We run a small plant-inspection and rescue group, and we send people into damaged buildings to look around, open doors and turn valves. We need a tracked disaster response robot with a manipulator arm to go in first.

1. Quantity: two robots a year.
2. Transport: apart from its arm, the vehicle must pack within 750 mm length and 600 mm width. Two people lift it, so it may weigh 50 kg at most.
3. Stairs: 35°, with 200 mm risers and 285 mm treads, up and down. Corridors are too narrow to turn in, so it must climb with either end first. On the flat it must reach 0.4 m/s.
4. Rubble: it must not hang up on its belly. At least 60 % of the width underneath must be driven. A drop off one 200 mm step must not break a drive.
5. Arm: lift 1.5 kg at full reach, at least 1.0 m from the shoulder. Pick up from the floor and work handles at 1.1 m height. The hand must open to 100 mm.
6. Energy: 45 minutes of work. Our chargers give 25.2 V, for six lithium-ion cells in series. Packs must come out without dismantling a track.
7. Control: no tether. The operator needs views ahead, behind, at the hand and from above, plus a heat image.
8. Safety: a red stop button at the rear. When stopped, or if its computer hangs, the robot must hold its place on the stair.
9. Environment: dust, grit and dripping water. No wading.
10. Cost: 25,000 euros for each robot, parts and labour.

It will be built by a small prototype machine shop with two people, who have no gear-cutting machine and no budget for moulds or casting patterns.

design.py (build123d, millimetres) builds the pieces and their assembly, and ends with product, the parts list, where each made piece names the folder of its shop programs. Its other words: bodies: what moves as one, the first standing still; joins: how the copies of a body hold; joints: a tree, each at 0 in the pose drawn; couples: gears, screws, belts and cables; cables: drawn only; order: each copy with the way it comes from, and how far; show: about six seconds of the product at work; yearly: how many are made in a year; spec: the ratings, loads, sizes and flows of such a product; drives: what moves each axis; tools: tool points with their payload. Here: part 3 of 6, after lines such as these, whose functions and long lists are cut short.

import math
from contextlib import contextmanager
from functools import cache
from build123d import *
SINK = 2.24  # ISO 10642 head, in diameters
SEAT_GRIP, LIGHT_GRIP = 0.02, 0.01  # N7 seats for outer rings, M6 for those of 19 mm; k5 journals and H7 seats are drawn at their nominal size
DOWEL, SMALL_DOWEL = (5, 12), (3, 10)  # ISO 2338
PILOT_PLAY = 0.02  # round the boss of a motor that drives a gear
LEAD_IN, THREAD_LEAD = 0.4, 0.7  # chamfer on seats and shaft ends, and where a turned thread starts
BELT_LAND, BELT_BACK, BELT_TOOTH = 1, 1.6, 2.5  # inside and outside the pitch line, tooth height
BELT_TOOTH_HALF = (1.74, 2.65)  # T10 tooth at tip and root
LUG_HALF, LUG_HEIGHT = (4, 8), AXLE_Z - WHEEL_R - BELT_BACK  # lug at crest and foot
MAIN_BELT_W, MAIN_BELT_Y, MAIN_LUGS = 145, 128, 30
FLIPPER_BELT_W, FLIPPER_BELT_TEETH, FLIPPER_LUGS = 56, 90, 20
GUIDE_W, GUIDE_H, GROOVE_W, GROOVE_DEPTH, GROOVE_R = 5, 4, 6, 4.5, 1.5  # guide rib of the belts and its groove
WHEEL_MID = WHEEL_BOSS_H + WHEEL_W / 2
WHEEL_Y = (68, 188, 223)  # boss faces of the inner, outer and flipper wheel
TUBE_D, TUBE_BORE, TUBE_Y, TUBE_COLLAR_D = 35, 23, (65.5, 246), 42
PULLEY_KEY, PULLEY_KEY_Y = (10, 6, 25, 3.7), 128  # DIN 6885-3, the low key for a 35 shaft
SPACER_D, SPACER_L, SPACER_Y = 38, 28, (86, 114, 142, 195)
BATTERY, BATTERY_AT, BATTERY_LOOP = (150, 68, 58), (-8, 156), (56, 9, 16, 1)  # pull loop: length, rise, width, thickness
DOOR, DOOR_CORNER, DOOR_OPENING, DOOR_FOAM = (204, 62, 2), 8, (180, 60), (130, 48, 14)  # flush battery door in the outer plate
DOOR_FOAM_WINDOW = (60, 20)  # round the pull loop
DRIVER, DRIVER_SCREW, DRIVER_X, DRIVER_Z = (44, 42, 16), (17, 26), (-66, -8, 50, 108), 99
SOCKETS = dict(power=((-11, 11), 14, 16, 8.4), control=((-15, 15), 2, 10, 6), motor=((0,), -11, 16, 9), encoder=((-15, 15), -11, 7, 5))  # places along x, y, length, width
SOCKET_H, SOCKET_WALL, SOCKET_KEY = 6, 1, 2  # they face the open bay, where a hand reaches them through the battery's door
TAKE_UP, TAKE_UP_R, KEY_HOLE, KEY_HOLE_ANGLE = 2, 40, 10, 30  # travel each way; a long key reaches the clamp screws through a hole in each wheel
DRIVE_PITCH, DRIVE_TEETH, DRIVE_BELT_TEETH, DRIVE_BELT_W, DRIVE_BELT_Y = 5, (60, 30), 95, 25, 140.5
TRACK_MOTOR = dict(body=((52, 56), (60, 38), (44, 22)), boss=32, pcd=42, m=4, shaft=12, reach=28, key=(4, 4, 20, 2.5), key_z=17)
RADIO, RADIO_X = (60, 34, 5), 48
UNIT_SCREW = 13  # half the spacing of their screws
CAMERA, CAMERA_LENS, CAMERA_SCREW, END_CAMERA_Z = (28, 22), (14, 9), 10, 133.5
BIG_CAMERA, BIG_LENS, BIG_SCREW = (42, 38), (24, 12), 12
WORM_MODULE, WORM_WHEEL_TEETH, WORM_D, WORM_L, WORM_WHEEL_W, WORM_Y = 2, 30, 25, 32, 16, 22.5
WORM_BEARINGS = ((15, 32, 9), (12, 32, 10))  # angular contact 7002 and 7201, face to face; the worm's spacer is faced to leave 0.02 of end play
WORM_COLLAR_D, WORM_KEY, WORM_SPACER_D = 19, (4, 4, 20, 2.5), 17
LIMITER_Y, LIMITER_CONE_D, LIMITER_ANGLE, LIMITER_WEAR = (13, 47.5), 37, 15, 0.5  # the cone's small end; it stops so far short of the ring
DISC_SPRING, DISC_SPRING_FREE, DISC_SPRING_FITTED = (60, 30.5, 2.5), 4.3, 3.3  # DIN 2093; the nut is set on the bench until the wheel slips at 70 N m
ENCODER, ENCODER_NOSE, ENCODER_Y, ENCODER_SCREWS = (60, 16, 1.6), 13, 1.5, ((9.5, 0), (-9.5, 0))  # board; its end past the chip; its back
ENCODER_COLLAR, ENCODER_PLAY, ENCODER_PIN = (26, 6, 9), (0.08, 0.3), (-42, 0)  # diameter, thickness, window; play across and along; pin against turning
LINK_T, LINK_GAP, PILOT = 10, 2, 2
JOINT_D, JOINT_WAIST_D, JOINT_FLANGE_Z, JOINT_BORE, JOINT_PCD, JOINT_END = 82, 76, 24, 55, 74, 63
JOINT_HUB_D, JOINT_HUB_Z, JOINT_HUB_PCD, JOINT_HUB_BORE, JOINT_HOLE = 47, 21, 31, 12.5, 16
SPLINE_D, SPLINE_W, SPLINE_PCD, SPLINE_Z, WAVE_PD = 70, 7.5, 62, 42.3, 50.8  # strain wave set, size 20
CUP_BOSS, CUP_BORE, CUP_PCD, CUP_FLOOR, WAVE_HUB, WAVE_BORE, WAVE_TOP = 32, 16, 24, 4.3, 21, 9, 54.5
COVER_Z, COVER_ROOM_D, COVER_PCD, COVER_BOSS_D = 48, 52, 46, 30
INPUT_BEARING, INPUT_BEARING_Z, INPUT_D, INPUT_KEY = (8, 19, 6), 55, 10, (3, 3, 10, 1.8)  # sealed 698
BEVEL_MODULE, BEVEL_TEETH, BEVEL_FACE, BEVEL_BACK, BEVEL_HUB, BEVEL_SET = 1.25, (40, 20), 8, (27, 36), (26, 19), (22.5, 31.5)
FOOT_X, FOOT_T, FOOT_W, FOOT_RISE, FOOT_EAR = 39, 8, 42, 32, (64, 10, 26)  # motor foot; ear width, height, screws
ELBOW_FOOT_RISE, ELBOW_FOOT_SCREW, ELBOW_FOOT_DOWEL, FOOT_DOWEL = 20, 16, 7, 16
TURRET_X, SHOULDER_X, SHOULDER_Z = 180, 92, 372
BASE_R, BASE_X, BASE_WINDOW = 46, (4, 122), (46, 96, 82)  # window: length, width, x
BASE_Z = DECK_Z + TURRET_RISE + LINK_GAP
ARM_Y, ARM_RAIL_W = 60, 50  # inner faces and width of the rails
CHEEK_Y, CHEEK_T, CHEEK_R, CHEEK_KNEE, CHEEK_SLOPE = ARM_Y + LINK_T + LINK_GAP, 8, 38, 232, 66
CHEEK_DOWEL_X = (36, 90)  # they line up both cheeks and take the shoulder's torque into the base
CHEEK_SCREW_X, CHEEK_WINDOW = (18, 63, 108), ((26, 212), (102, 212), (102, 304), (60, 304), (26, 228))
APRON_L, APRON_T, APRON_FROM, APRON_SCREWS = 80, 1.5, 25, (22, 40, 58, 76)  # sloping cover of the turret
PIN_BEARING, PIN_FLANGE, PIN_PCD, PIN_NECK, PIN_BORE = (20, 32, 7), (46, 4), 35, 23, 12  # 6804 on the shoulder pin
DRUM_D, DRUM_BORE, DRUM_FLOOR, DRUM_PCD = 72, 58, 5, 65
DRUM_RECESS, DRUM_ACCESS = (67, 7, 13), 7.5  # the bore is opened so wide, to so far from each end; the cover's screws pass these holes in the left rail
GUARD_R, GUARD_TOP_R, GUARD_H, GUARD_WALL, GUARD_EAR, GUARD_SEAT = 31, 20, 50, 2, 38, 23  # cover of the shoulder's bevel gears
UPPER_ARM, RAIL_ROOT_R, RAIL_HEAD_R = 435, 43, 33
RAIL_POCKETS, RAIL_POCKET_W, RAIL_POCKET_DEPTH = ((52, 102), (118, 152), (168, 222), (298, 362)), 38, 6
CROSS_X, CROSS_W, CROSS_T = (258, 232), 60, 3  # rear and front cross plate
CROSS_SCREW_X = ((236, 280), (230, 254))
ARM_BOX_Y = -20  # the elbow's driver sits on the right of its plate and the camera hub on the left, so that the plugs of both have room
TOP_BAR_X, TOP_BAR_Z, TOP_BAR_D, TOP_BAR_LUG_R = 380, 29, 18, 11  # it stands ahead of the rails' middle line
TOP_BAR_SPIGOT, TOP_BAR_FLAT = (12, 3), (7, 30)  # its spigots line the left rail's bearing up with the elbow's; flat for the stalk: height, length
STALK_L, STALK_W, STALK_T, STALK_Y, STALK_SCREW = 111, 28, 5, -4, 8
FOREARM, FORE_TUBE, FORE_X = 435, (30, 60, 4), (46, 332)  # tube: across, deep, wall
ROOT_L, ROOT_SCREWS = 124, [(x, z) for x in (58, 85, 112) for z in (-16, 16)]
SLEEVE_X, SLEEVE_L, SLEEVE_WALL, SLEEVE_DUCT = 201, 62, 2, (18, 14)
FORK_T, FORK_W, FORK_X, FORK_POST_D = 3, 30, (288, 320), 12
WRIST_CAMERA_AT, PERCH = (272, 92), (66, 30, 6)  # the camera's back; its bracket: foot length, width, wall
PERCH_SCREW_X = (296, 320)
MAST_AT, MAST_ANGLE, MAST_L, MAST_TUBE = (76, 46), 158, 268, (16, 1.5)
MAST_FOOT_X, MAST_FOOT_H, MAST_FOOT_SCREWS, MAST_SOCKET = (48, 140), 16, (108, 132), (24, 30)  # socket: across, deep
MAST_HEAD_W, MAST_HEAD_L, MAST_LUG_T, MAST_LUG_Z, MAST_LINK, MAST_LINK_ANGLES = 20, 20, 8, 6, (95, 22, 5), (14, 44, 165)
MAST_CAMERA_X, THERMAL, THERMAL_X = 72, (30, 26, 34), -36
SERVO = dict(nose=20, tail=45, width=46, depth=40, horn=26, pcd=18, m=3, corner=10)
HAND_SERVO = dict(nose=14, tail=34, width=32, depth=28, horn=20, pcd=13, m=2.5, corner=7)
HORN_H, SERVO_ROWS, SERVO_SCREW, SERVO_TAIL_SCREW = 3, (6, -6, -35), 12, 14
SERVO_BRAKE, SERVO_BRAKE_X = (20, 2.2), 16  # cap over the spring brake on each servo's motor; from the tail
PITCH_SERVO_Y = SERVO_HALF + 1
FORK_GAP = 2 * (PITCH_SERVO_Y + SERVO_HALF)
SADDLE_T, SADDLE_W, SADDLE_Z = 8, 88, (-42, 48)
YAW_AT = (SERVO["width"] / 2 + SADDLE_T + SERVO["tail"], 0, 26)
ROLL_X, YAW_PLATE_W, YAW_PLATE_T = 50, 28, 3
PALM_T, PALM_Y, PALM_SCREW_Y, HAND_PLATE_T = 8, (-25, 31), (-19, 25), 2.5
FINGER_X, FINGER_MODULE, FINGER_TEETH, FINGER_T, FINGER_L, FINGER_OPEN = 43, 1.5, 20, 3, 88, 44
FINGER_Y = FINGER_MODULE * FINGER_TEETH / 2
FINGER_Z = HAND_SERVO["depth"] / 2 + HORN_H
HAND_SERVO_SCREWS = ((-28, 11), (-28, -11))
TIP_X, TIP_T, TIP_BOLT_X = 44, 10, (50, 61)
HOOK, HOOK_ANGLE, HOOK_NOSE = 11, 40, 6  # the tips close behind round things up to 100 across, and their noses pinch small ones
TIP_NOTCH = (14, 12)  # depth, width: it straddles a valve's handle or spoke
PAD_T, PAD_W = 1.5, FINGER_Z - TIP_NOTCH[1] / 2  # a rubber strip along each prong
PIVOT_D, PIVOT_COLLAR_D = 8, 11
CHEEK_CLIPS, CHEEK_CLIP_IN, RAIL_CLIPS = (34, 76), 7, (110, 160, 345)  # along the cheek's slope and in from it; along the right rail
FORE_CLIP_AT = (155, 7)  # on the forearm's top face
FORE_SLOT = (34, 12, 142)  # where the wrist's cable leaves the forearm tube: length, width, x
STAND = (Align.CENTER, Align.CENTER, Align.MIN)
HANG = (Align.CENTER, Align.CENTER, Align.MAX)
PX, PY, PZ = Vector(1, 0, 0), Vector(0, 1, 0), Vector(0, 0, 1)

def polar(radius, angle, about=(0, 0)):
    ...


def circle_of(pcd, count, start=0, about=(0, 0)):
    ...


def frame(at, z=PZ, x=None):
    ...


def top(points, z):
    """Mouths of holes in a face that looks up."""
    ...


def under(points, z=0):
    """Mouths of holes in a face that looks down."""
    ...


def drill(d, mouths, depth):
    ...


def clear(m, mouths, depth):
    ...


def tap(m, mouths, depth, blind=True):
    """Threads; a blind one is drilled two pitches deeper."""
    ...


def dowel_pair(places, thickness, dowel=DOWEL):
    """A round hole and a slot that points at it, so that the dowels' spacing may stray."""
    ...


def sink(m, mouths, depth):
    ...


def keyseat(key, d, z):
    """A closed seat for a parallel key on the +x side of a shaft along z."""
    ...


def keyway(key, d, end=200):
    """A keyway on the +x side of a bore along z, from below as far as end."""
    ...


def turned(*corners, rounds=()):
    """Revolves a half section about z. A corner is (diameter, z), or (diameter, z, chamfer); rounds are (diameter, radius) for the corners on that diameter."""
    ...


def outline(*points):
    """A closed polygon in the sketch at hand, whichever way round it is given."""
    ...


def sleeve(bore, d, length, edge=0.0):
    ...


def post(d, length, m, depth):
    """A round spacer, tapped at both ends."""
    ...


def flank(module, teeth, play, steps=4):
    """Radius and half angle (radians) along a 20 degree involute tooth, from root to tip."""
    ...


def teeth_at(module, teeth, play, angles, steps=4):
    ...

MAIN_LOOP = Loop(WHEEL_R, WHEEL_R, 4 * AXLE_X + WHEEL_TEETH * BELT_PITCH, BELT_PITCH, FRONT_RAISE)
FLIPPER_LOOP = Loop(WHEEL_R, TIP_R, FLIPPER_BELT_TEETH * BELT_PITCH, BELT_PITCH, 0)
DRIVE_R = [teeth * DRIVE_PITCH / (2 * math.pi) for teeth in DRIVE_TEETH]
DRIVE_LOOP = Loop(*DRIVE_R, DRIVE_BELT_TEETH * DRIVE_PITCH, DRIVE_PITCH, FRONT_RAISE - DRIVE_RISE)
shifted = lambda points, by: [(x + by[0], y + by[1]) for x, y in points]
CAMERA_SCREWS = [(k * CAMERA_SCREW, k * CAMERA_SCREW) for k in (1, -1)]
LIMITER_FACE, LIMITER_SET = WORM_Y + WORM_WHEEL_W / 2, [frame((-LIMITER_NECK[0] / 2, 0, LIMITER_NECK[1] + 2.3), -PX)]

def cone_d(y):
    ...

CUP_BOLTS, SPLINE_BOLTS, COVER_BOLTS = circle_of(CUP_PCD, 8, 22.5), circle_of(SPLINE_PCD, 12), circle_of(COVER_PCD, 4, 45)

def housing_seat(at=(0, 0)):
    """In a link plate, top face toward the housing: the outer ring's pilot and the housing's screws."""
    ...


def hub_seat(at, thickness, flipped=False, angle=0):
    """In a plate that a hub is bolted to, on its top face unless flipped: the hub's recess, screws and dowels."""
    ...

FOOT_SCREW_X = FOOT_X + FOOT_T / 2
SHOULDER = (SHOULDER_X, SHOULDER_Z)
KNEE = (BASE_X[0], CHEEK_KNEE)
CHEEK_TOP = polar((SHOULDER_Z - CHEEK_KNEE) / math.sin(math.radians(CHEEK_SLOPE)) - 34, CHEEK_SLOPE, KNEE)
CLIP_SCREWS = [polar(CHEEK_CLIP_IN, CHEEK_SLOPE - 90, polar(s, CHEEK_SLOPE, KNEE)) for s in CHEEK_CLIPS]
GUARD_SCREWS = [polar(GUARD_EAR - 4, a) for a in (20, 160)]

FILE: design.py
CHEEK_DOWELS = [(x, BASE_Z + LINK_T / 2) for x in CHEEK_DOWEL_X]


def cheek():
    """x forward and y up as on the turret."""
    with BuildSketch() as plan:
        add(outline((BASE_X[0], BASE_Z), (BASE_X[1], BASE_Z), (SHOULDER_X + CHEEK_R, SHOULDER_Z - 52), (SHOULDER_X + CHEEK_R, SHOULDER_Z), (SHOULDER_X - CHEEK_R, SHOULDER_Z), CHEEK_TOP, KNEE))
        with Locations(SHOULDER):
            Circle(CHEEK_R)
        window = outline(*CHEEK_WINDOW)
        add(window.fillet_2d(8, window.vertices()), mode=Mode.SUBTRACT)
    extrude(plan.sketch, amount=CHEEK_T)
    tap(3, [frame((*polar(APRON_FROM + s, CHEEK_SLOPE, KNEE), CHEEK_T / 2), (*polar(1, CHEEK_SLOPE + 90), 0)) for s in APRON_SCREWS], 8)
    clear(5, top([(x, BASE_Z + LINK_T / 2) for x in CHEEK_SCREW_X], CHEEK_T), CHEEK_T)
    dowel_pair(CHEEK_DOWELS, CHEEK_T)


def make_right_cheek():
    with BuildPart() as plate:
        cheek()
        hub_seat(SHOULDER, CHEEK_T, flipped=True, angle=90)
        dowel_pair([(SHOULDER_X + s * FOOT_DOWEL, SHOULDER_Z - FOOT_SCREW_X) for s in (1, -1)], CHEEK_T, SMALL_DOWEL)
        tap(4, top([(SHOULDER_X + s * FOOT_EAR[2], SHOULDER_Z - FOOT_SCREW_X) for s in (1, -1)], CHEEK_T), CHEEK_T, blind=False)
        tap(3, top(shifted(GUARD_SCREWS, SHOULDER) + CLIP_SCREWS, CHEEK_T), CHEEK_T, blind=False)
    return plate.part


def make_left_cheek():
    with BuildPart() as plate:
        cheek()
        drill(PIN_NECK, top([SHOULDER], CHEEK_T), CHEEK_T)
        tap(4, top(circle_of(PIN_PCD, 4, 45, SHOULDER), CHEEK_T), CHEEK_T, blind=False)
    return plate.part


APRON_HOLES = [(x, s * (CHEEK_Y + CHEEK_T / 2)) for x in APRON_SCREWS for s in (1, -1)]


def make_turret_apron():
    with BuildPart() as apron:
        with BuildSketch():
            with Locations((APRON_L / 2, 0)):
                RectangleRounded(APRON_L, 2 * (CHEEK_Y + CHEEK_T), 3)
        extrude(amount=APRON_T)
        clear(3, top(APRON_HOLES, APRON_T), APRON_T)
    return apron.part


def make_shoulder_pin():
    """z from the left cheek's outer face, outward."""
    neck, end = -CHEEK_T - LINK_GAP, -CHEEK_T - LINK_GAP - PIN_BEARING[2]
    with BuildPart() as pin:
        turned((PIN_BORE, end), (PIN_BEARING[0], end, LEAD_IN), (PIN_BEARING[0], neck), (PIN_NECK - 0.04, neck, 0.3), (PIN_NECK - 0.04, 0), (PIN_FLANGE[0], 0), (PIN_FLANGE[0], PIN_FLANGE[1], 1), (PIN_BORE, PIN_FLANGE[1], LEAD_IN))
        clear(4, top(circle_of(PIN_PCD, 4, 45), PIN_FLANGE[1]), PIN_FLANGE[1])
    return pin.part


def make_bevel_guard():
    """A cup over the shoulder's bevel gears, open toward the motor foot."""
    with BuildPart() as guard:
        for wall, mode in ((0, Mode.ADD), (GUARD_WALL, Mode.SUBTRACT)):
            for r, z in ((GUARD_R, 0), (GUARD_R, GUARD_SEAT), (GUARD_TOP_R, GUARD_H - wall)):
                with BuildSketch(Plane.XY.offset(z)):
                    Circle(r - wall)
                    Rectangle(2 * (r - wall), FOOT_X - 0.5, align=(Align.CENTER, Align.MAX))
            loft(ruled=True, mode=mode)
            if mode == Mode.ADD:
                with Locations(*GUARD_SCREWS):
                    Cylinder(5.5, GUARD_SEAT, align=STAND)
        sink(3, top(GUARD_SCREWS, GUARD_SEAT), GUARD_SEAT)
        drill(SINK * 3 + 0.3, top(GUARD_SCREWS, GUARD_H), GUARD_H - GUARD_SEAT)
    return guard.part


# ================================================================ upper arm
DRUM_L = 2 * ARM_Y + LINK_T + LINK_GAP - JOINT_END
DRUM_BOLTS = circle_of(DRUM_PCD, 6)


def make_shoulder_drum():
    wide, start, behind = DRUM_RECESS
    with BuildPart() as drum:
        turned((COVER_BOSS_D, 0, LEAD_IN), (DRUM_D, 0, LEAD_IN), (DRUM_D, DRUM_L, LEAD_IN), (DRUM_BORE, DRUM_L, LEAD_IN), (DRUM_BORE, DRUM_L - behind), (wide, DRUM_L - behind),
               (wide, start), (DRUM_BORE, start), (DRUM_BORE, DRUM_FLOOR), (COVER_BOSS_D, DRUM_FLOOR))
        clear(4, top(COVER_BOLTS, DRUM_FLOOR), DRUM_FLOOR)
        tap(4, top(DRUM_BOLTS, DRUM_L), 9)
    return drum.part


def arm_rail(root_r, back, spans):
    """Along x from the shoulder, the inner face on top; back is the way of y that faces the robot's rear."""
    with BuildSketch() as plan:
        Circle(root_r)
        Rectangle(UPPER_ARM, ARM_RAIL_W, align=(Align.MIN, Align.CENTER))
        with Locations((UPPER_ARM, 0)):
            Circle(RAIL_HEAD_R)
        fillet([v for v in plan.vertices() if abs(abs(v.Y) - ARM_RAIL_W / 2) < 0.01], 20)
        with Locations(lug := (TOP_BAR_X, -back * TOP_BAR_Z)):
            Circle(TOP_BAR_LUG_R)
    extrude(plan.sketch, amount=LINK_T)
    drill(TOP_BAR_SPIGOT[0] + PILOT_PLAY, top([lug], LINK_T), TOP_BAR_SPIGOT[1] + 0.5)
    sink(5, under([lug]), LINK_T)
    with BuildSketch(Plane.XY.offset(LINK_T)) as pockets:
        for start, end in spans:
            with Locations(((start + end) / 2, 0)):
                RectangleRounded(end - start, RAIL_POCKET_W, 8)
    extrude(pockets.sketch, amount=-RAIL_POCKET_DEPTH, mode=Mode.SUBTRACT)
    tap(3, [frame((x, way * ARM_RAIL_W / 2, LINK_T / 2), PY * way) for xs, way in zip(CROSS_SCREW_X, (back, -back)) for x in xs], 9)


def make_right_rail():
    with BuildPart() as rail:
        arm_rail(RAIL_ROOT_R, -1, RAIL_POCKETS[:-1])  # solid where it takes the elbow's twist alone
        housing_seat()
        hub_seat((UPPER_ARM, 0), LINK_T, flipped=True)
        tap(3, [frame((x, -ARM_RAIL_W / 2, LINK_T / 2), -PY) for x in RAIL_CLIPS], 7)
    return rail.part


def make_left_rail():
    with BuildPart() as rail:
        arm_rail(DRUM_D / 2 + 3, 1, RAIL_POCKETS)
        drill(PIN_BEARING[1] - 4, under([(0, 0)]), LINK_T)
        drill(PIN_BEARING[1] - SEAT_GRIP, under([(0, 0)]), PIN_BEARING[2])
        sink(4, under(DRUM_BOLTS), LINK_T)
        drill(DRUM_ACCESS, under(COVER_BOLTS), LINK_T)
        drill(14, top([(UPPER_ARM, 0)], LINK_T), LINK_T)
        drill(INPUT_BEARING[1] - LIGHT_GRIP, top([(UPPER_ARM, 0)], LINK_T), INPUT_BEARING[2])
        sink(3, under([(UPPER_ARM - FOOT_SCREW_X, s * ELBOW_FOOT_SCREW) for s in (1, -1)]), LINK_T)
        dowel_pair([(UPPER_ARM - FOOT_SCREW_X, s * ELBOW_FOOT_DOWEL) for s in (1, -1)], LINK_T, SMALL_DOWEL)
    return rail.part

def cross_holes(k):
    return [(x - CROSS_X[k], s * (ARM_Y + LINK_T / 2)) for x in CROSS_SCREW_X[k] for s in (1, -1)]


BOX_EARS = [(k * DRIVER_SCREW[0], k * DRIVER_SCREW[1]) for k in (1, -1)]


def make_rear_cross_plate():
    with BuildPart() as plate:
        with BuildSketch():
            RectangleRounded(CROSS_W, 2 * (ARM_Y + LINK_T), 3)
        extrude(amount=CROSS_T)
        clear(3, top(cross_holes(0), CROSS_T), CROSS_T)
        tap(3, top(shifted(BOX_EARS, (0, ARM_BOX_Y)), CROSS_T), CROSS_T, blind=False)
    return plate.part


def make_front_cross_plate():
    with BuildPart() as plate:
        with BuildSketch():
            RectangleRounded(CROSS_W + 4, 2 * (ARM_Y + LINK_T), 3)
        extrude(amount=CROSS_T)
        clear(3, top(cross_holes(1), CROSS_T), CROSS_T)
        tap(3, top(shifted(BOX_EARS, (0, ARM_BOX_Y)), CROSS_T), CROSS_T, blind=False)
    return plate.part


def make_top_bar():
    """Along z; the stalk's flat looks toward +x."""
    (spigot, length), (flat, width) = TOP_BAR_SPIGOT, TOP_BAR_FLAT
    end = ARM_Y + length
    with BuildPart() as tie:
        turned((0, -end), (spigot, -end, LEAD_IN), (spigot, -ARM_Y), (TOP_BAR_D, -ARM_Y), (TOP_BAR_D, ARM_Y), (spigot, ARM_Y), (spigot, end, LEAD_IN), (0, end))
        with Locations((flat, 0, STALK_Y)):
            Box(TOP_BAR_D, TOP_BAR_D, width, align=(Align.MIN, Align.CENTER, Align.CENTER), mode=Mode.SUBTRACT)
        tap(5, top([(0, 0)], end) + under([(0, 0)], -end), 12)
        tap(3, [frame((flat, 0, STALK_Y + k * STALK_SCREW), PX) for k in (1, -1)], 7)
    return tie.part


def make_camera_stalk():
    with BuildPart() as stalk:
        with BuildSketch():
            with Locations((STALK_L / 2 + 4, 0)):
                RectangleRounded(STALK_L + 24, STALK_W, 4)
            with Locations((STALK_L / 2 - 4, 0)):
                SlotOverall(STALK_L - 40, 12, mode=Mode.SUBTRACT)
        extrude(amount=STALK_T)
        clear(3, top([(0, k * STALK_SCREW) for k in (1, -1)] + shifted(CAMERA_SCREWS, (STALK_L, 0)), STALK_T), STALK_T)
    return stalk.part


# ================================================================ forearm
def make_forearm_root():
    with BuildPart() as root:
        with BuildSketch() as plan:
            Circle(RAIL_ROOT_R)
            Rectangle(ROOT_L, ARM_RAIL_W, align=(Align.MIN, Align.CENTER))
            fillet(plan.vertices().filter_by(lambda v: abs(v.Y) > 1), 8)
        extrude(amount=LINK_T)
        housing_seat()
        sink(4, under(ROOT_SCREWS), LINK_T)
    return root.part


def make_forearm_tube():
    """Along x from the elbow; +y is the side toward the upper arm."""
    across, deep, wall = FORE_TUBE
    with BuildPart() as tube:
        with BuildSketch(Plane.YZ.offset(FORE_X[0])):
            Rectangle(across, deep)
            Rectangle(across - 2 * wall, deep - 2 * wall, mode=Mode.SUBTRACT)
        extrude(amount=FORE_X[1] - FORE_X[0])
        tap(4, [frame((x, across / 2, z), PY) for x, z in ROOT_SCREWS], wall, blind=False)
        clear(5, [frame((x, across / 2, 0), PY) for x in FORK_X], across)
        drill(FORK_POST_D + 0.1, [frame((x, across / 2, 0), PY) for x in FORK_X], wall)  # the posts reach through to the far wall
        with BuildSketch(Plane((FORE_SLOT[2], 0, -deep / 2))):
            SlotOverall(*FORE_SLOT[:2])
        extrude(amount=wall, mode=Mode.SUBTRACT)
        tap(4, top([(x, 0) for x in (*MAST_FOOT_SCREWS, *PERCH_SCREW_X, SLEEVE_X)], deep / 2), wall, blind=False)
        tap(3, top([FORE_CLIP_AT], deep / 2), wall, blind=False)
    return tube.part


def make_cable_sleeve():
    """A band round the forearm with a duct underneath for the wrist's cables; z along the tube."""
    across, deep, _ = FORE_TUBE
    with BuildPart() as band:
        with BuildSketch():
            RectangleRounded(across + 0.6 + 2 * SLEEVE_WALL, deep + 0.6 + 2 * SLEEVE_WALL, 2)
            with Locations((0, -deep / 2 - SLEEVE_DUCT[1] / 2)):
                RectangleRounded(SLEEVE_DUCT[0] + 2 * SLEEVE_WALL, SLEEVE_DUCT[1] + 2 * SLEEVE_WALL, 4)
                Rectangle(*SLEEVE_DUCT, mode=Mode.SUBTRACT)
            with Locations((0, -0.3)):
                Rectangle(across + 0.6, deep + 0.6, mode=Mode.SUBTRACT)
        extrude(amount=SLEEVE_L / 2, both=True)
        clear(4, [frame((0, deep / 2 + 0.3 + SLEEVE_WALL, 0), PY)], 5)
    return band.part


def horn_screws(servo):
    return circle_of(servo["pcd"], 4, 45)


def make_fork_plate():
    """The origin is on the wrist's pitch axis."""
    with BuildPart() as plate:
        with BuildSketch():
            with Locations(((FORK_X[0] - FOREARM) / 2, 0)):
                SlotCenterToCenter(FOREARM - FORK_X[0], FORK_W)
        extrude(amount=FORK_T)
        clear(5, top([(x - FOREARM, 0) for x in FORK_X], FORK_T), FORK_T)
        clear(3, top(horn_screws(SERVO), FORK_T), FORK_T)
    return plate.part


def make_fork_post():
    return post(FORK_POST_D, FORK_GAP - FORE_TUBE[2], 5, 14)


BIG_SCREWS = [(0, k * BIG_SCREW) for k in (1, -1)]


def make_camera_perch():
    """It stands on the forearm's top face; the camera's back is at x = 0."""
    length, width, wall = PERCH
    height = WRIST_CAMERA_AT[1] - FORE_TUBE[1] / 2
    with BuildPart() as perch:
        with BuildSketch(Plane.XZ):
            add(outline((-wall, 0), (length - wall - 2, 0), (length - wall - 2, wall), (18, wall), (0, height - BIG_CAMERA[0] / 2 - 2), (0, height + 19), (-wall, height + 19)))
        extrude(amount=width / 2, both=True)
        clear(4, top([(x - WRIST_CAMERA_AT[0], 0) for x in PERCH_SCREW_X], wall), wall)
        clear(3, [frame((-wall, 0, height + z), -PX) for _, z in BIG_SCREWS], wall)
    return perch.part


MAST_WAY = Vector(math.cos(math.radians(MAST_ANGLE)), 0, math.sin(math.radians(MAST_ANGLE)))


def make_mast_foot():
    """It stands on the forearm's top face, x as on the forearm."""
    across, deep = MAST_SOCKET
    floor = (MAST_AT[0], MAST_AT[1] - FORE_TUBE[1] / 2)
    mouth = polar(deep, MAST_ANGLE, floor)
    with BuildPart() as foot:
        with BuildSketch(Plane.XZ) as side:
            add(outline((MAST_FOOT_X[0], 0), (MAST_FOOT_X[1], 0), (MAST_FOOT_X[1], MAST_FOOT_H), (MAST_FOOT_SCREWS[0] - 7, MAST_FOOT_H), polar(across / 2, MAST_ANGLE - 90, polar(-8, MAST_ANGLE, floor)),
                        polar(across / 2, MAST_ANGLE - 90, mouth), polar(across / 2, MAST_ANGLE + 90, mouth)))
            fillet([v for v in side.vertices() if v.Y > 8 or v.Z > 8], 2)
        extrude(amount=across / 2, both=True)
        drill(MAST_TUBE[0] + 0.3, [frame((mouth[0], 0, mouth[1]), MAST_WAY)], deep)
        clear(4, top([(x, 0) for x in MAST_FOOT_SCREWS], MAST_FOOT_H), MAST_FOOT_H)
        pin = polar(deep / 2, MAST_ANGLE, floor)
        clear(4, [frame((pin[0], across / 2, pin[1]), PY)], across)
    return foot.part


MAST_PINS = (MAST_SOCKET[1] / 2, MAST_L - MAST_SOCKET[1] / 2)


def make_mast_tube():
    with BuildPart() as tube:
        Cylinder(MAST_TUBE[0] / 2, MAST_L, align=STAND)
        Hole(MAST_TUBE[0] / 2 - MAST_TUBE[1])
        clear(4, [frame((0, MAST_TUBE[0] / 2, z), PY) for z in MAST_PINS], MAST_TUBE[0])
    return tube.part


def make_mast_head():
    """A cap on the mast's end, z = 0, with a lug for the first link: metal, so that the knuckle's screw keeps its grip."""
    across, deep = MAST_HEAD_W, MAST_SOCKET[1]
    with BuildPart() as head:
        with Locations((0, 0, -deep)):
            Box(across, across, deep + MAST_HEAD_L + across / 2, align=STAND)
        with Locations((0, -MAST_LUG_T, MAST_LUG_Z)):
            Box(across, across, deep, align=STAND, mode=Mode.SUBTRACT)
        drill(MAST_TUBE[0] + 0.1, under([(0, 0)], -deep), deep)
        clear(4, [frame((0, across / 2, -deep / 2), PY)], across)
        clear(5, [frame((0, across / 2, MAST_HEAD_L), PY)], MAST_LUG_T)
    return head.part


def make_mast_link():
    length, width, thick = MAST_LINK
    with BuildPart() as link:
        with BuildSketch():
            with Locations((length / 2, 0)):
                SlotCenterToCenter(length, width)
                SlotOverall(length - 30, 9, mode=Mode.SUBTRACT)
        extrude(amount=thick)
        clear(5, top([(0, 0), (length, 0)], thick), thick)
    return link.part


MAST_CAMERA_HOLES = [(MAST_CAMERA_X + k * BIG_SCREW, 0) for k in (1, -1)]
THERMAL_HOLES = [(THERMAL_X + k * 8, 0) for k in (1, -1)]


def make_camera_bar():
    _, width, thick = MAST_LINK
    with BuildPart() as link:
        with BuildSketch():
            SlotCenterPoint(((MAST_CAMERA_X + BIG_SCREW + THERMAL_X - 8) / 2, 0), (MAST_CAMERA_X + BIG_SCREW, 0), width)
        extrude(amount=thick)
        clear(5, top([(0, 0)], thick), thick)
        clear(3, top(MAST_CAMERA_HOLES + THERMAL_HOLES, thick), thick)
    return link.part


# ================================================================ wrist and hand
SADDLE_SCREWS = [(s * PITCH_SERVO_Y + k * SERVO_SCREW, z) for s in (1, -1) for k in (1, -1) for z in SERVO_ROWS[1:]]
YAW_SCREWS = [(s * SERVO_TAIL_SCREW, YAW_AT[2] + k * SERVO_SCREW) for s in (1, -1) for k in (1, -1)]


def make_wrist_saddle():
    with BuildPart() as saddle:
        with BuildSketch() as plan:
            half = [(SADDLE_W / 2, SADDLE_Z[0]), (SADDLE_W / 2, 4), (SERVO["width"] / 2, 26), (SERVO["width"] / 2, SADDLE_Z[1])]
            add(outline(*half, *[(-x, y) for x, y in half[::-1]]))
            fillet(plan.vertices(), 4)
            with Locations((0, (SERVO_ROWS[1] + SERVO_ROWS[2]) / 2)):
                SlotOverall(64, 12, mode=Mode.SUBTRACT)
        extrude(amount=SADDLE_T)
        clear(3, top(SADDLE_SCREWS, SADDLE_T), SADDLE_T)
        sink(3, under(YAW_SCREWS), SADDLE_T)
    return saddle.part


ROLL_SCREWS = [(ROLL_X + k * SERVO_SCREW, y) for k in (1, -1) for y in SERVO_ROWS[:2]]


def make_yaw_plate():
    with BuildPart() as plate:
        with BuildSketch() as plan:
            Circle(YAW_PLATE_W / 2)
            Rectangle(ROLL_X + SERVO["depth"] / 2 - 1, YAW_PLATE_W, align=(Align.MIN, Align.CENTER))
            fillet(plan.vertices().group_by(Axis.X)[-1], 3)
        extrude(amount=YAW_PLATE_T)
        clear(3, top(horn_screws(SERVO) + ROLL_SCREWS, YAW_PLATE_T), YAW_PLATE_T)
    return plate.part


def make_palm():
    half = HAND_SERVO["depth"] / 2
    with BuildPart() as palm:
        with Locations((sum(PALM_Y) / 2, 0)):
            Box(PALM_Y[1] - PALM_Y[0], 2 * half, PALM_T, align=STAND)
        sink(3, top(horn_screws(SERVO), PALM_T), PALM_T)
        tap(3, [frame((y, k * half, PALM_T / 2), PY * k) for y in PALM_SCREW_Y for k in (1, -1)], 8)
    return palm.part


def make_hand_plate():
    with BuildPart() as plate:
        with BuildSketch() as plan:
            add(outline((0, PALM_Y[0]), (FINGER_X + 11, PALM_Y[0]), (FINGER_X + 11, -2), (FINGER_X + 15, 6), (FINGER_X + 15, PALM_Y[1]), (0, PALM_Y[1])))
            fillet(plan.vertices().filter_by(lambda v: v.X > 1), 6)
        extrude(amount=HAND_PLATE_T)
        drill(HAND_SERVO["horn"] + 1, top([(FINGER_X, FINGER_Y)], HAND_PLATE_T), HAND_PLATE_T)
        drill(PIVOT_D, top([(FINGER_X, -FINGER_Y)], HAND_PLATE_T), HAND_PLATE_T)
        clear(3, top([(PALM_T / 2, y) for y in PALM_SCREW_Y], HAND_PLATE_T), HAND_PLATE_T)
        clear(2.5, top(shifted(HAND_SERVO_SCREWS, (FINGER_X, FINGER_Y)), HAND_PLATE_T), HAND_PLATE_T)
    return plate.part


def make_finger_pivot():
    journal, collar = PIVOT_D - 0.05, HAND_SERVO["depth"] / 2 - 0.1
    with BuildPart() as pivot:
        turned((0, -FINGER_Z), (journal, -FINGER_Z, 0.3), (journal, -collar), (PIVOT_COLLAR_D, -collar), (PIVOT_COLLAR_D, collar), (journal, collar), (journal, FINGER_Z, 0.3), (0, FINGER_Z))
        tap(4, top([(0, 0)], FINGER_Z) + under([(0, 0)], -FINGER_Z), 9)
    return pivot.part


TIP_Y = HOOK + PAD_T + TIP_T / 2 - FINGER_Y  # middle of a tip's shank, outward from its finger's pivot
GRIP_FACE = [(TIP_X, TIP_T / 2), (FINGER_L - HOOK_NOSE - HOOK / math.tan(math.radians(HOOK_ANGLE)), TIP_T / 2), (FINGER_L - HOOK_NOSE, TIP_T / 2 + HOOK), (FINGER_L, TIP_T / 2 + HOOK)]


def finger(first_tooth):
    """A finger plate with its gear sector; the other finger lies toward -y."""
    pitch, root = 360 / FINGER_TEETH, FINGER_MODULE * (FINGER_TEETH / 2 - 1.25)
    end = TIP_BOLT_X[1] + 5
    with BuildSketch() as plan:
        Circle(root - 0.02)
        add(outline((0, 0), *teeth_at(FINGER_MODULE, FINGER_TEETH, 0.12, [first_tooth + k * pitch for k in range(5)])))
        add(outline((0, 0), polar(root - 0.1, -40), (TIP_X - 12, TIP_Y - TIP_T / 2), (end, TIP_Y - TIP_T / 2), (end, TIP_Y + TIP_T / 2), (TIP_X - 12, root - 0.3), polar(root - 0.1, 80)))
    extrude(plan.sketch, amount=FINGER_T)
    clear(3, top([(x, TIP_Y) for x in TIP_BOLT_X], FINGER_T), FINGER_T)


def make_driven_finger():
    with BuildPart() as plate:
        finger(-90 - 3 * 360 / FINGER_TEETH)
        clear(2.5, top(horn_screws(HAND_SERVO), FINGER_T), FINGER_T)
    return plate.part


def make_following_finger():
    with BuildPart() as plate:
        finger(-90 - 3.5 * 360 / FINGER_TEETH)
        clear(4, top([(0, 0)], FINGER_T), FINGER_T)
    return plate.part


def make_finger_tip():
    """x from the finger's pivot, y up; it hooks toward +z, and ends in two prongs."""
    with BuildPart() as tip:
        with BuildSketch(Plane.XZ):
            add(outline(*GRIP_FACE, (FINGER_L, TIP_T / 2), (FINGER_L - TIP_T, -TIP_T / 2), (TIP_X, -TIP_T / 2)))
        extrude(amount=FINGER_Z, both=True)
        with Locations((FINGER_L, 0)):
            Box(2 * TIP_NOTCH[0], TIP_NOTCH[1], 2 * (TIP_T + HOOK), mode=Mode.SUBTRACT)
        clear(3, [frame((x, FINGER_Z, 0), PY) for x in TIP_BOLT_X], 2 * FINGER_Z)
    return tip.part


def make_finger_pad():
    mitre = PAD_T * math.tan(math.radians(HOOK_ANGLE / 2))
    with BuildPart() as pad:
        with BuildSketch(Plane.XZ):
            add(outline(*GRIP_FACE, *[(x - mitre * (TIP_X < x < FINGER_L), z + PAD_T) for x, z in GRIP_FACE[::-1]]))
        extrude(amount=PAD_W / 2, both=True)
    return pad.part


# ================================================================ bought parts, drawn to their outside sizes
SCREW_KINDS = {"Cap screw": "ISO4762", "Button screw": "ISO7380", "Countersunk screw": "ISO10642", "Hexagon bolt": "ISO4017", "Set screw": "ISO4026"}
CAP, BUTTON, SUNK, BOLT, SET = SCREW_KINDS
CAP_HEAD = {2.5: (4.5, 2), 3: (5.5, 2.5), 4: (7, 3), 5: (8.5, 4), 6: (10, 5)}  # diameter, key
BUTTON_HEAD = {2.5: (4.7, 1.3, 1.5), 3: (5.7, 1.65, 2), 4: (7.6, 2.2, 2.5), 5: (9.5, 2.75, 3), 6: (10.5, 3.3, 4)}  # diameter, height, key
NUT = {3: (5.5, 4), 4: (7, 5), 5: (8, 6.2)}  # across flats, height
WASHER = (4.3, 9, 0.8)


def hexagon(flats, z, height, mode=Mode.ADD):
    with BuildSketch(Plane.XY.offset(z)) as plan:
        RegularPolygon(flats / 2, 6, major_radius=False)
    extrude(plan.sketch, amount=height, mode=mode)


def make_screw(kind, m, length):
    tip = (0, -length), (m, -length, 0.1 * m)
    with BuildPart() as screw:
        if kind == CAP:
            turned(*tip, (m, 0), (CAP_HEAD[m][0], 0), (CAP_HEAD[m][0], m, 0.08 * m), (0, m))
            hexagon(CAP_HEAD[m][1], m, -0.55 * m, Mode.SUBTRACT)
        elif kind == BUTTON:
            d, height, key = BUTTON_HEAD[m]
            turned(*tip, (m, 0), (d, 0), (d, 0.2 * height), (0.8 * d, 0.7 * height), (0.5 * d, height), (0, height))
            hexagon(key, height, -0.7 * height, Mode.SUBTRACT)
        elif kind == SUNK:
            turned(*tip, (m, (1 - SINK) * m / 2), (SINK * m, 0), (0, 0))
            hexagon(BUTTON_HEAD[m][2], 0, -0.4 * m, Mode.SUBTRACT)
        elif kind == BOLT:
            turned(*tip, (m, 0), (0, 0))
            hexagon(NUT[m][0], 0, 0.7 * m)
        else:
            turned(*tip, (m, 0), (0, 0))
            hexagon(m / 2, 0, -0.45 * min(m, length), Mode.SUBTRACT)
    return screw.part


def make_nut(m):
    with BuildPart() as nut:
        hexagon(NUT[m][0], 0, NUT[m][1] * 0.65)
        Cylinder(NUT[m][0] * 0.46, NUT[m][1], align=STAND)
        Hole(m / 2)
    return nut.part


def make_key(key):
    """As it lies in its seat, with the seat's floor on x = 0."""
    with BuildPart() as part:
        with BuildSketch(Plane((0, 0, 0), x_dir=PZ, z_dir=PX)):
            SlotOverall(key[2], key[0])
        extrude(amount=key[1])
    return part.part


def bearing_ring(size, inner, share=0.32):
    d, outside, width = size
    between = round(d + share * (outside - d), 2)
    return sleeve(d, between, width, 0.2) if inner else sleeve(between + 0.6, outside, width, 0.3)


def track_belt(loop, width, lugs, guides):
    (crest, foot), step = LUG_HALF, loop.length / lugs
    with BuildPart() as belt:
        with BuildSketch():
            add(loop.face(BELT_BACK))
            for k in range(lugs):
                add(outline(*[loop.point((k + 0.5) * step + u, BELT_BACK + h) for u, h in ((-foot, -0.8), (-crest, LUG_HEIGHT), (crest, LUG_HEIGHT), (foot, -0.8))]))
            add(loop.inside(BELT_LAND - 0.1, BELT_TOOTH + 0.1, BELT_TOOTH_HALF), mode=Mode.SUBTRACT)
        extrude(amount=width / 2, both=True)
        with BuildSketch(*[Plane.XY.offset(z - GUIDE_W / 2) for z in guides]):
            add(loop.face(0))
            add(loop.face(-BELT_LAND - GUIDE_H), mode=Mode.SUBTRACT)
        extrude(amount=GUIDE_W)
    return belt.part


def make_main_belt():
    return track_belt(MAIN_LOOP, MAIN_BELT_W, MAIN_LUGS, [s * (MAIN_BELT_Y - WHEEL_Y[0] - WHEEL_MID) for s in (1, -1)])


def make_flipper_belt():
    return track_belt(FLIPPER_LOOP, FLIPPER_BELT_W, FLIPPER_LUGS, [0])


def make_drive_belt():
    with BuildPart() as belt:
        with BuildSketch():
            add(DRIVE_LOOP.face(1.1))
            add(DRIVE_LOOP.inside(0.52, 1.9, (0.7, 1.4)), mode=Mode.SUBTRACT)
        extrude(amount=DRIVE_BELT_W / 2, both=True)
    return belt.part


PULLEY_FACE = DRIVE_BELT_W + 2


def drive_pulley(k, bore, start, end):
    """The teeth are centred on z = 0, and the hub runs from start to end. The motor's pulley (k = 1) has its one flange inboard and the axle's outboard."""
    r, half = DRIVE_R[k] - 0.57, PULLEY_FACE / 2
    hub, d = bore + 15, 2 * r
    if k:
        turned((bore, start), (d + 6, start), (d + 6, -half), (d, -half), (d, end, 0.5), (bore, end))
    else:
        turned((bore, start), (hub, start), (hub, -half), (d, -half, 0.5), (d, half), (d + 6, half), (d + 6, half + 1), (d - 14, half + 1), (d - 14, 5.5 - half), (hub, 5.5 - half), (hub, end), (bore, end))
    with BuildSketch(Plane.XY.offset(-half)) as gaps:
        with PolarLocations(0, DRIVE_TEETH[k]):
            add(outline((r - 2.15, -0.9), (r + 0.2, -1.8), (r + 0.2, 1.8), (r - 2.15, 0.9)))
    extrude(gaps.sketch, amount=PULLEY_FACE, mode=Mode.SUBTRACT)


def make_axle_pulley():
    with BuildPart() as pulley:
        drive_pulley(0, TUBE_D, SPACER_Y[1] - DRIVE_BELT_Y, SPACER_Y[2] - DRIVE_BELT_Y)
        keyway(PULLEY_KEY, TUBE_D)
    return pulley.part


PULLEY_SET = [frame((DRIVE_R[1], 0, -9), PX)]  # in a tooth gap, over the key


def make_motor_pulley():
    with BuildPart() as pulley:
        drive_pulley(1, TRACK_MOTOR["shaft"], -PULLEY_FACE / 2 - 1, PULLEY_FACE / 2)
        keyway(TRACK_MOTOR["key"], TRACK_MOTOR["shaft"])
        drill(4, PULLEY_SET, DRIVE_R[1])
    return pulley.part


def make_worm():
    """One start, right-handed; a gap lies on +x at z = 0."""
    lead, slope = math.pi * WORM_MODULE, math.tan(math.radians(20))
    root, tip = WORM_D / 2 - 1.25 * WORM_MODULE, WORM_D / 2 + WORM_MODULE
    half = lambda r: lead / 4 + 0.06 + (r - WORM_D / 2) * slope
    gap = Face(Wire.make_polygon([(r, 0, k * half(r)) for r, k in ((root, -1), (tip + 0.3, -1), (tip + 0.3, 1), (root, 1))]))
    turn = Solid.sweep(gap, Wire([Edge.make_helix(lead, lead, WORM_D / 2)]), is_frenet=True)
    with BuildPart() as worm:
        Cylinder(tip, WORM_L, rotation=(0, 0, 100))
        for k in range(-3, 3):
            add(Pos(0, 0, k * lead) * turn, mode=Mode.SUBTRACT)
        Hole(WORM_BEARINGS[1][0] / 2)
        keyway(WORM_KEY, WORM_BEARINGS[1][0])
    return worm.part


def make_worm_wheel():
    twist = math.degrees(WORM_WHEEL_W * (WORM_MODULE / WORM_D) / (WORM_MODULE * WORM_WHEEL_TEETH / 2))
    teeth = outline(*teeth_at(WORM_MODULE, WORM_WHEEL_TEETH, 0.2, [k * 360 / WORM_WHEEL_TEETH - twist / 2 for k in range(WORM_WHEEL_TEETH)], 3))
    with BuildPart() as wheel:
        add(Solid.extrude_linear_with_rotation(Pos(0, 0, -WORM_WHEEL_W / 2) * teeth, (0, 0, 0), (0, 0, WORM_WHEEL_W), twist))
        Cone(cone_d(LIMITER_FACE - WORM_WHEEL_W) / 2, LIMITER_CONE_D / 2, WORM_WHEEL_W, mode=Mode.SUBTRACT)
    return wheel.part


def make_disc_spring():
    """As it is fitted."""
    outside, inside, thick = DISC_SPRING
    with BuildPart() as disc:
        turned((outside, 0), (outside, thick), (inside, DISC_SPRING_FITTED), (inside, DISC_SPRING_FITTED - thick))
    return disc.part


def bevel_gear(k):
    """The apex is the origin and the gear lies under it; k is 0 for the wheel and 1 for the pinion."""
    teeth, cone = BEVEL_TEETH[k], math.atan2(BEVEL_TEETH[k], BEVEL_TEETH[1 - k])
    r, slant = BEVEL_MODULE * teeth / 2, BEVEL_MODULE * math.hypot(*BEVEL_TEETH) / 2
    virtual, toe = r / math.cos(cone), 1 - BEVEL_FACE / slant
    at = lambda h, side=0: Vector(r + h * math.cos(cone), side, h * math.sin(cone) - slant * math.cos(cone))
    side = [(radius * math.cos(a) - virtual, radius * math.sin(a)) for radius, a in flank(BEVEL_MODULE, 2 * virtual / BEVEL_MODULE, 0.1, 3)]
    side = [(-1.6 * BEVEL_MODULE, side[0][1]), *side]
    heel = [at(h, -w) for h, w in side] + [at(h, w) for h, w in side[::-1]]
    tooth = Solid.make_loft([Wire.make_polygon([p * f for p in heel]) for f in (0.99, toe + 0.01)], ruled=True)
    root, inner, back, bore = at(-1.25 * BEVEL_MODULE), at(-1.25 * BEVEL_MODULE) * toe, at(-(2.4 if k else 3.6) * BEVEL_MODULE), INPUT_BEARING[0]
    hub = min(BEVEL_HUB[k], 2 * back.X - 0.4)
    with BuildPart() as gear:
        turned((bore, -BEVEL_BACK[k]), (hub, -BEVEL_BACK[k], 0.5), (hub, back.Z), (2 * back.X, back.Z), (2 * root.X, root.Z), (2 * inner.X, inner.Z), (bore, inner.Z))
        with PolarLocations(0, teeth, start_angle=k * 180 / teeth):
            add(tooth)
        keyway(INPUT_KEY, bore)
        drill(4, bevel_set(k), BEVEL_HUB[k] / 2)
    return gear.part


def bevel_set(k):
    return [frame((BEVEL_HUB[k] / 2, 0, -BEVEL_SET[k]), PX)]


def make_circular_spline():
    with BuildPart() as ring:
        turned((WAVE_PD + 0.1, SPLINE_Z), (SPLINE_D, SPLINE_Z, 0.5), (SPLINE_D, SPLINE_Z + SPLINE_W, 0.5), (WAVE_PD + 0.1, SPLINE_Z + SPLINE_W))
        drill(3.5, top(SPLINE_BOLTS, SPLINE_Z + SPLINE_W), SPLINE_W)
    return ring.part


def make_flexspline():
    d, low, high = WAVE_PD - 0.4, JOINT_HUB_Z, SPLINE_Z + SPLINE_W
    with BuildPart() as cup:
        turned((CUP_BORE, low), (CUP_BOSS, low), (CUP_BOSS, low + 0.8), (d - 0.6, low + 0.8, 2), (d - 0.6, SPLINE_Z - 0.6), (d, SPLINE_Z), (d, high), (d - 1.8, high),
               (d - 1.8, low + 1.4, 1.8), (CUP_BOSS, low + 1.4), (CUP_BOSS, low + CUP_FLOOR), (CUP_BORE, low + CUP_FLOOR))
        clear(5, top(CUP_BOLTS, low + CUP_FLOOR), CUP_FLOOR)
    return cup.part


WAVE_SET = [frame((-WAVE_HUB / 2, 0, WAVE_TOP - 2.4), -PX)]


def make_wave_generator():
    d, high = WAVE_PD - 2.5, SPLINE_Z + SPLINE_W - 0.3
    with BuildPart() as plug:
        turned((WAVE_BORE, SPLINE_Z), (d, SPLINE_Z), (d, high), (d - 3.6, high), (d - 3.6, high - 2), (d - 9.4, high - 2), (d - 9.4, high), (WAVE_HUB, high), (WAVE_HUB, WAVE_TOP), (WAVE_BORE, WAVE_TOP))
        keyway(INPUT_KEY, WAVE_BORE)
        drill(3, WAVE_SET, WAVE_HUB / 2)
    return plug.part


def motor_holes(motor):
    return top(circle_of(motor["pcd"], 4, 45), 0)


def motor_case(motor, parts=slice(None)):
    """Gearhead, motor and rear cap, down from the mounting face."""
    ends = [-sum(length for _, length in motor["body"][:k]) for k in range(4)]
    with BuildPart() as case:
        for k in range(3)[parts]:
            turned((0, ends[k + 1]), (motor["body"][k][0], ends[k + 1], 1), (motor["body"][k][0], ends[k], 0.6), (0, ends[k]))
        if not parts.start:
            Cylinder(motor["boss"] / 2, 2.5, align=STAND)
            drill(motor.get("collar", [motor["shaft"]])[0] + 0.2, top([(0, 0)], 2.5), 12.7)
            drill(motor["m"], motor_holes(motor), 8)
    return case.part


def motor_shaft(motor):
    with BuildPart() as shaft:
        turned((0, -10), (motor["shaft"], -10), (motor["shaft"], motor["reach"], 0.4), (0, motor["reach"]))
        if "collar" in motor:
            turned((0, -10), (motor["collar"][0], -10), motor["collar"], (0, motor["collar"][1]))
        keyseat(motor["key"], motor["shaft"], motor["key_z"])
    return shaft.part


def servo_holes(servo):
    if servo is HAND_SERVO:
        return top(HAND_SERVO_SCREWS, servo["depth"] / 2) + under(HAND_SERVO_SCREWS, -servo["depth"] / 2)
    return [*[frame((x, s * servo["width"] / 2, k * SERVO_SCREW), PY * s) for x in SERVO_ROWS for s in (1, -1) for k in (1, -1)],
            *[frame((-servo["tail"], s * SERVO_TAIL_SCREW, k * SERVO_SCREW), -PX) for s in (1, -1) for k in (1, -1)]]


def horn_holes(servo):
    return top(horn_screws(servo), servo["depth"] / 2 + HORN_H) + under(horn_screws(servo), -servo["depth"] / 2 - HORN_H)


def servo_case(servo):
    nose, tail, half, corner = servo["nose"], -servo["tail"], servo["width"] / 2, servo["corner"]
    with BuildPart() as case:
        with BuildSketch():
            side = [(tail, half - 2), (tail + 2, half), (nose - corner, half), (nose, half - corner)]
            add(outline(*side, *[(x, -y) for x, y in side[::-1]]))
        extrude(amount=servo["depth"] / 2, both=True)
        with Locations(frame((tail + SERVO_BRAKE_X, half, 0), PY) if servo is HAND_SERVO else Pos(tail + SERVO_BRAKE_X, 0, servo["depth"] / 2)):
            Cylinder(SERVO_BRAKE[0] / 2, SERVO_BRAKE[1], align=STAND)
        Hole(servo["horn"] / 2 - 0.7)
        drill(servo["m"], servo_holes(servo), 5.5)
    return case.part


def servo_output(servo):
    """The horn on one face and the idler on the other."""
    half, d = servo["depth"] / 2, servo["horn"]
    with BuildPart() as output:
        turned((0, -half - HORN_H), (d, -half - HORN_H, 0.3), (d, -half - 0.2), (d - 2, -half - 0.2), (d - 2, half + 0.2), (d, half + 0.2), (d, half + HORN_H, 0.3), (0, half + HORN_H))
        drill(servo["m"], horn_holes(servo), 6)
    return output.part


def camera(body, lens, holes):
    """The front face is z = 0, and it looks up."""
    with BuildPart() as case:
        with BuildSketch():
            RectangleRounded(body[0], body[0], body[0] / 8)
        extrude(amount=-body[1])
        turned((0, -1), (lens[0], -1), (lens[0], lens[1], 0.6), (lens[0] - 3, lens[1]), (lens[0] - 5, lens[1] - 1.5), (0, lens[1] - 1))
        drill(3, holes, 6)
    return case.part


CAMERA_HOLES = top(CAMERA_SCREWS, 0) + under(CAMERA_SCREWS, -CAMERA[1])
BIG_BACK_HOLES = under(BIG_SCREWS, -BIG_CAMERA[1])
BIG_SIDE_HOLES = [frame((BIG_CAMERA[0] / 2, 0, k * BIG_SCREW - BIG_CAMERA[1] / 2), PX) for k in (1, -1)]
THERMAL_SIDE_HOLES = [frame((THERMAL[0] / 2, 0, k * 8 - THERMAL[2] / 2), PX) for k in (1, -1)]


def eared_box(size, screw, ribs):
    """An electronics case on a plate with two ears, with cooling ribs on top."""
    with BuildPart() as case:
        Box(*size, align=STAND)
        Box(size[0], 2 * screw[1] + 10, 2, align=STAND)
        if ribs:
            with Locations((0, 0, size[2])), GridLocations(6, 0, ribs, 1):
                Box(2.5, size[1] - 10, 4, mode=Mode.SUBTRACT)
        clear(3, top([(e * screw[0], k * screw[1]) for e in (1, -1) for k in (1, -1)], 2), 2)
    return case.part


def make_servo_driver():
    """Power and control each have a socket in and a socket out; a cut corner keys each."""
    with BuildPart() as case:
        add(eared_box(DRIVER, DRIVER_SCREW, 0))
        with BuildSketch(Plane.XY.offset(DRIVER[2])):
            for places, y, length, width in SOCKETS.values():
                u, v = length / 2, width / 2
                with Locations(*[(x, y) for x in places]):
                    Rectangle(length + 2 * SOCKET_WALL, width + 2 * SOCKET_WALL)
                    add(outline((-u, -v), (u, -v), (u, v - SOCKET_KEY), (u - SOCKET_KEY, v), (-u, v)), mode=Mode.SUBTRACT)
        extrude(amount=SOCKET_H)
    return case.part


UNIT_HOLES = under([(k * UNIT_SCREW, 0) for k in (1, -1)])


def wall_unit(height, poles, length=40):
    """Contactor, fuse holder, bus block or chopper: it is screwed to a wall from behind, and each terminal lies in a well of its own."""
    with BuildPart() as unit:
        with BuildSketch():
            RectangleRounded(length, 28, 3)
        extrude(amount=height)
        with Locations((0, 0, height)):
            with GridLocations(24 / (poles - 1), 0, poles, 1):
                Box(6, 14, 4, align=HANG, mode=Mode.SUBTRACT)
        drill(4, UNIT_HOLES, 8)
    return unit.part


def make_battery():
    """The pull loop is in the middle of the side toward the door."""
    length, rise, width, thick = BATTERY_LOOP
    with BuildPart() as pack:
        Box(*BATTERY, align=STAND)
        fillet(pack.edges(), 4)
        with BuildSketch(Plane((0, BATTERY[1] / 2, BATTERY[2] / 2))):
            SlotOverall(length, 2 * rise)
            SlotOverall(length - 2 * thick, 2 * (rise - thick), mode=Mode.SUBTRACT)
        extrude(amount=width / 2, both=True)
    return pack.part


def make_door_foam():
    with BuildPart() as pad:
        with BuildSketch():
            Rectangle(*DOOR_FOAM[:2])
            Rectangle(*DOOR_FOAM_WINDOW, mode=Mode.SUBTRACT)
        extrude(amount=DOOR_FOAM[2])
    return pad.part


def make_radio():
    with BuildPart() as radio:
        Box(*RADIO[:2], 1.6, align=STAND)
        Box(RADIO[0] - 20, RADIO[1] - 6, RADIO[2], align=STAND)
    return radio.part

def make_encoder():
    with BuildPart() as board:
        with Locations((ENCODER_NOSE - ENCODER[0] / 2, 0, 0)):
            Box(*ENCODER, align=STAND)
        Box(5, 4.4, ENCODER[2] + 1, align=STAND)
        with BuildSketch():
            SlotCenterPoint((ENCODER_NOSE - ENCODER[0], 0), (ENCODER_PIN[0] + TAKE_UP + 1, 0), SMALL_DOWEL[0] + ENCODER_PLAY[0])
        extrude(amount=ENCODER[2], mode=Mode.SUBTRACT)
        clear(2.5, top(ENCODER_SCREWS, ENCODER[2]), ENCODER[2])
    return board.part


def panel_part(d, flange, height, depth):
    """A push button: a flange on the panel, a threaded body through it."""
    with BuildPart() as part:
        turned((0, -depth), (d, -depth, 0.5), (d, 0), (flange, 0), (flange, height / 2, 0.6), (flange - 4, height / 2), (flange - 4, height, 1), (0, height))
    return part.part


def panel_nut(d, flats, height):
    with BuildPart() as nut:
        hexagon(flats, 0, -height)
        Hole(d / 2)
    return nut.part


EMERGENCY_STOP_D = 22  # threaded body in the hole
EMERGENCY_STOP_COLLAR = 29.5  # collar diameter
EMERGENCY_STOP_COLLAR_H = 11  # collar height
EMERGENCY_STOP_HEAD = 30  # mushroom head diameter
EMERGENCY_STOP_HEAD_H = 19  # head height
EMERGENCY_STOP_RISE = 39  # head's top above the panel, without a key
EMERGENCY_STOP_TRAVEL = 5  # travel to the latch
EMERGENCY_STOP_KEY_D = 0  # lock barrel in the head, 0 for twist release
EMERGENCY_STOP_PANEL = 2  # panel thickness that it is drawn for
EMERGENCY_STOP_MAX_PANEL = 5  # thickest panel
EMERGENCY_STOP_NUT = 29  # fixing ring diameter
EMERGENCY_STOP_NUT_H = 6  # fixing ring height
EMERGENCY_STOP_DEEP = 47  # depth behind the panel's front, without solder tabs
EMERGENCY_STOP_BLOCK_W = 10  # width of one contact block
EMERGENCY_STOP_BLOCK_L = 38  # length of the contact blocks
EMERGENCY_STOP_BLOCKS = 2  # contact blocks side by side
EMERGENCY_STOP_SCREW = 5.5  # head of a terminal screw, turned from behind (0: solder tabs)
EMERGENCY_STOP_TERM_W = 0  # solder tab's width (0: screw terminals)
EMERGENCY_STOP_TERM_T = 0  # solder tab's thickness
EMERGENCY_STOP_TERM_L = 0  # solder tab's length


def make_emergency_stop_body():
    with BuildPart() as body:
        Cylinder(EMERGENCY_STOP_COLLAR / 2, EMERGENCY_STOP_COLLAR_H, align=(Align.CENTER, Align.CENTER, Align.MIN))
        fillet(body.edges().group_by(Axis.Z)[-1], 1.2)
        Cylinder(EMERGENCY_STOP_D / 2, EMERGENCY_STOP_MAX_PANEL + EMERGENCY_STOP_NUT_H + 2, rotation=(180, 0, 0), align=(Align.CENTER, Align.CENTER, Align.MIN))
        with Locations((0, 0, EMERGENCY_STOP_COLLAR_H)):
            Cylinder(0.41 * EMERGENCY_STOP_D + 0.15, 2 * EMERGENCY_STOP_TRAVEL + 2, mode=Mode.SUBTRACT)  # the head's stem slides here
    return body.part


def make_emergency_stop_head():
    with BuildPart() as head:
        with Locations((0, 0, EMERGENCY_STOP_RISE - EMERGENCY_STOP_HEAD_H / 2)):
            Cylinder(EMERGENCY_STOP_HEAD / 2, EMERGENCY_STOP_HEAD_H)
        fillet(head.edges().group_by(Axis.Z)[-1], 0.5 * EMERGENCY_STOP_HEAD_H)
        fillet(head.edges().group_by(Axis.Z)[0], 1.5)
        with Locations((0, 0, EMERGENCY_STOP_COLLAR_H - 0.8)):
            Cylinder(0.41 * EMERGENCY_STOP_D, EMERGENCY_STOP_RISE - EMERGENCY_STOP_COLLAR_H - 2, align=(Align.CENTER, Align.CENTER, Align.MIN))
        if EMERGENCY_STOP_KEY_D:
            with Locations((0, 0, EMERGENCY_STOP_RISE - 1)):
                Cylinder(EMERGENCY_STOP_KEY_D / 2, 5, align=(Align.CENTER, Align.CENTER, Align.MIN))
            with Locations((0, 0, EMERGENCY_STOP_RISE + 4)):
                Box(2, 0.55 * EMERGENCY_STOP_KEY_D, 6, mode=Mode.SUBTRACT)  # keyway
        else:
            with BuildSketch(Plane.XY.offset(EMERGENCY_STOP_RISE)):  # arrows that show the way to turn
                for a in (0, 120, 240):
                    SlotArc(CenterArc((0, 0), 0.19 * EMERGENCY_STOP_HEAD, a, 60), 0.035 * EMERGENCY_STOP_HEAD)
                    with Locations(Location((0.19 * EMERGENCY_STOP_HEAD * math.cos(math.radians(a)), 0.19 * EMERGENCY_STOP_HEAD * math.sin(math.radians(a)), 0), (0, 0, a + 30))):
                        RegularPolygon(0.07 * EMERGENCY_STOP_HEAD, 3)
            extrude(amount=-0.7, mode=Mode.SUBTRACT)
    return head.part


def make_emergency_stop_nut():
    with BuildPart() as nut:
        with Locations((0, 0, -EMERGENCY_STOP_PANEL - EMERGENCY_STOP_NUT_H / 2)):
            Cylinder(EMERGENCY_STOP_NUT / 2, EMERGENCY_STOP_NUT_H)
            with PolarLocations(EMERGENCY_STOP_NUT / 2, 12):
                Cylinder(0.05 * EMERGENCY_STOP_NUT, EMERGENCY_STOP_NUT_H, mode=Mode.SUBTRACT)
            Cylinder(EMERGENCY_STOP_D / 2, EMERGENCY_STOP_NUT_H, mode=Mode.SUBTRACT)
    return nut.part
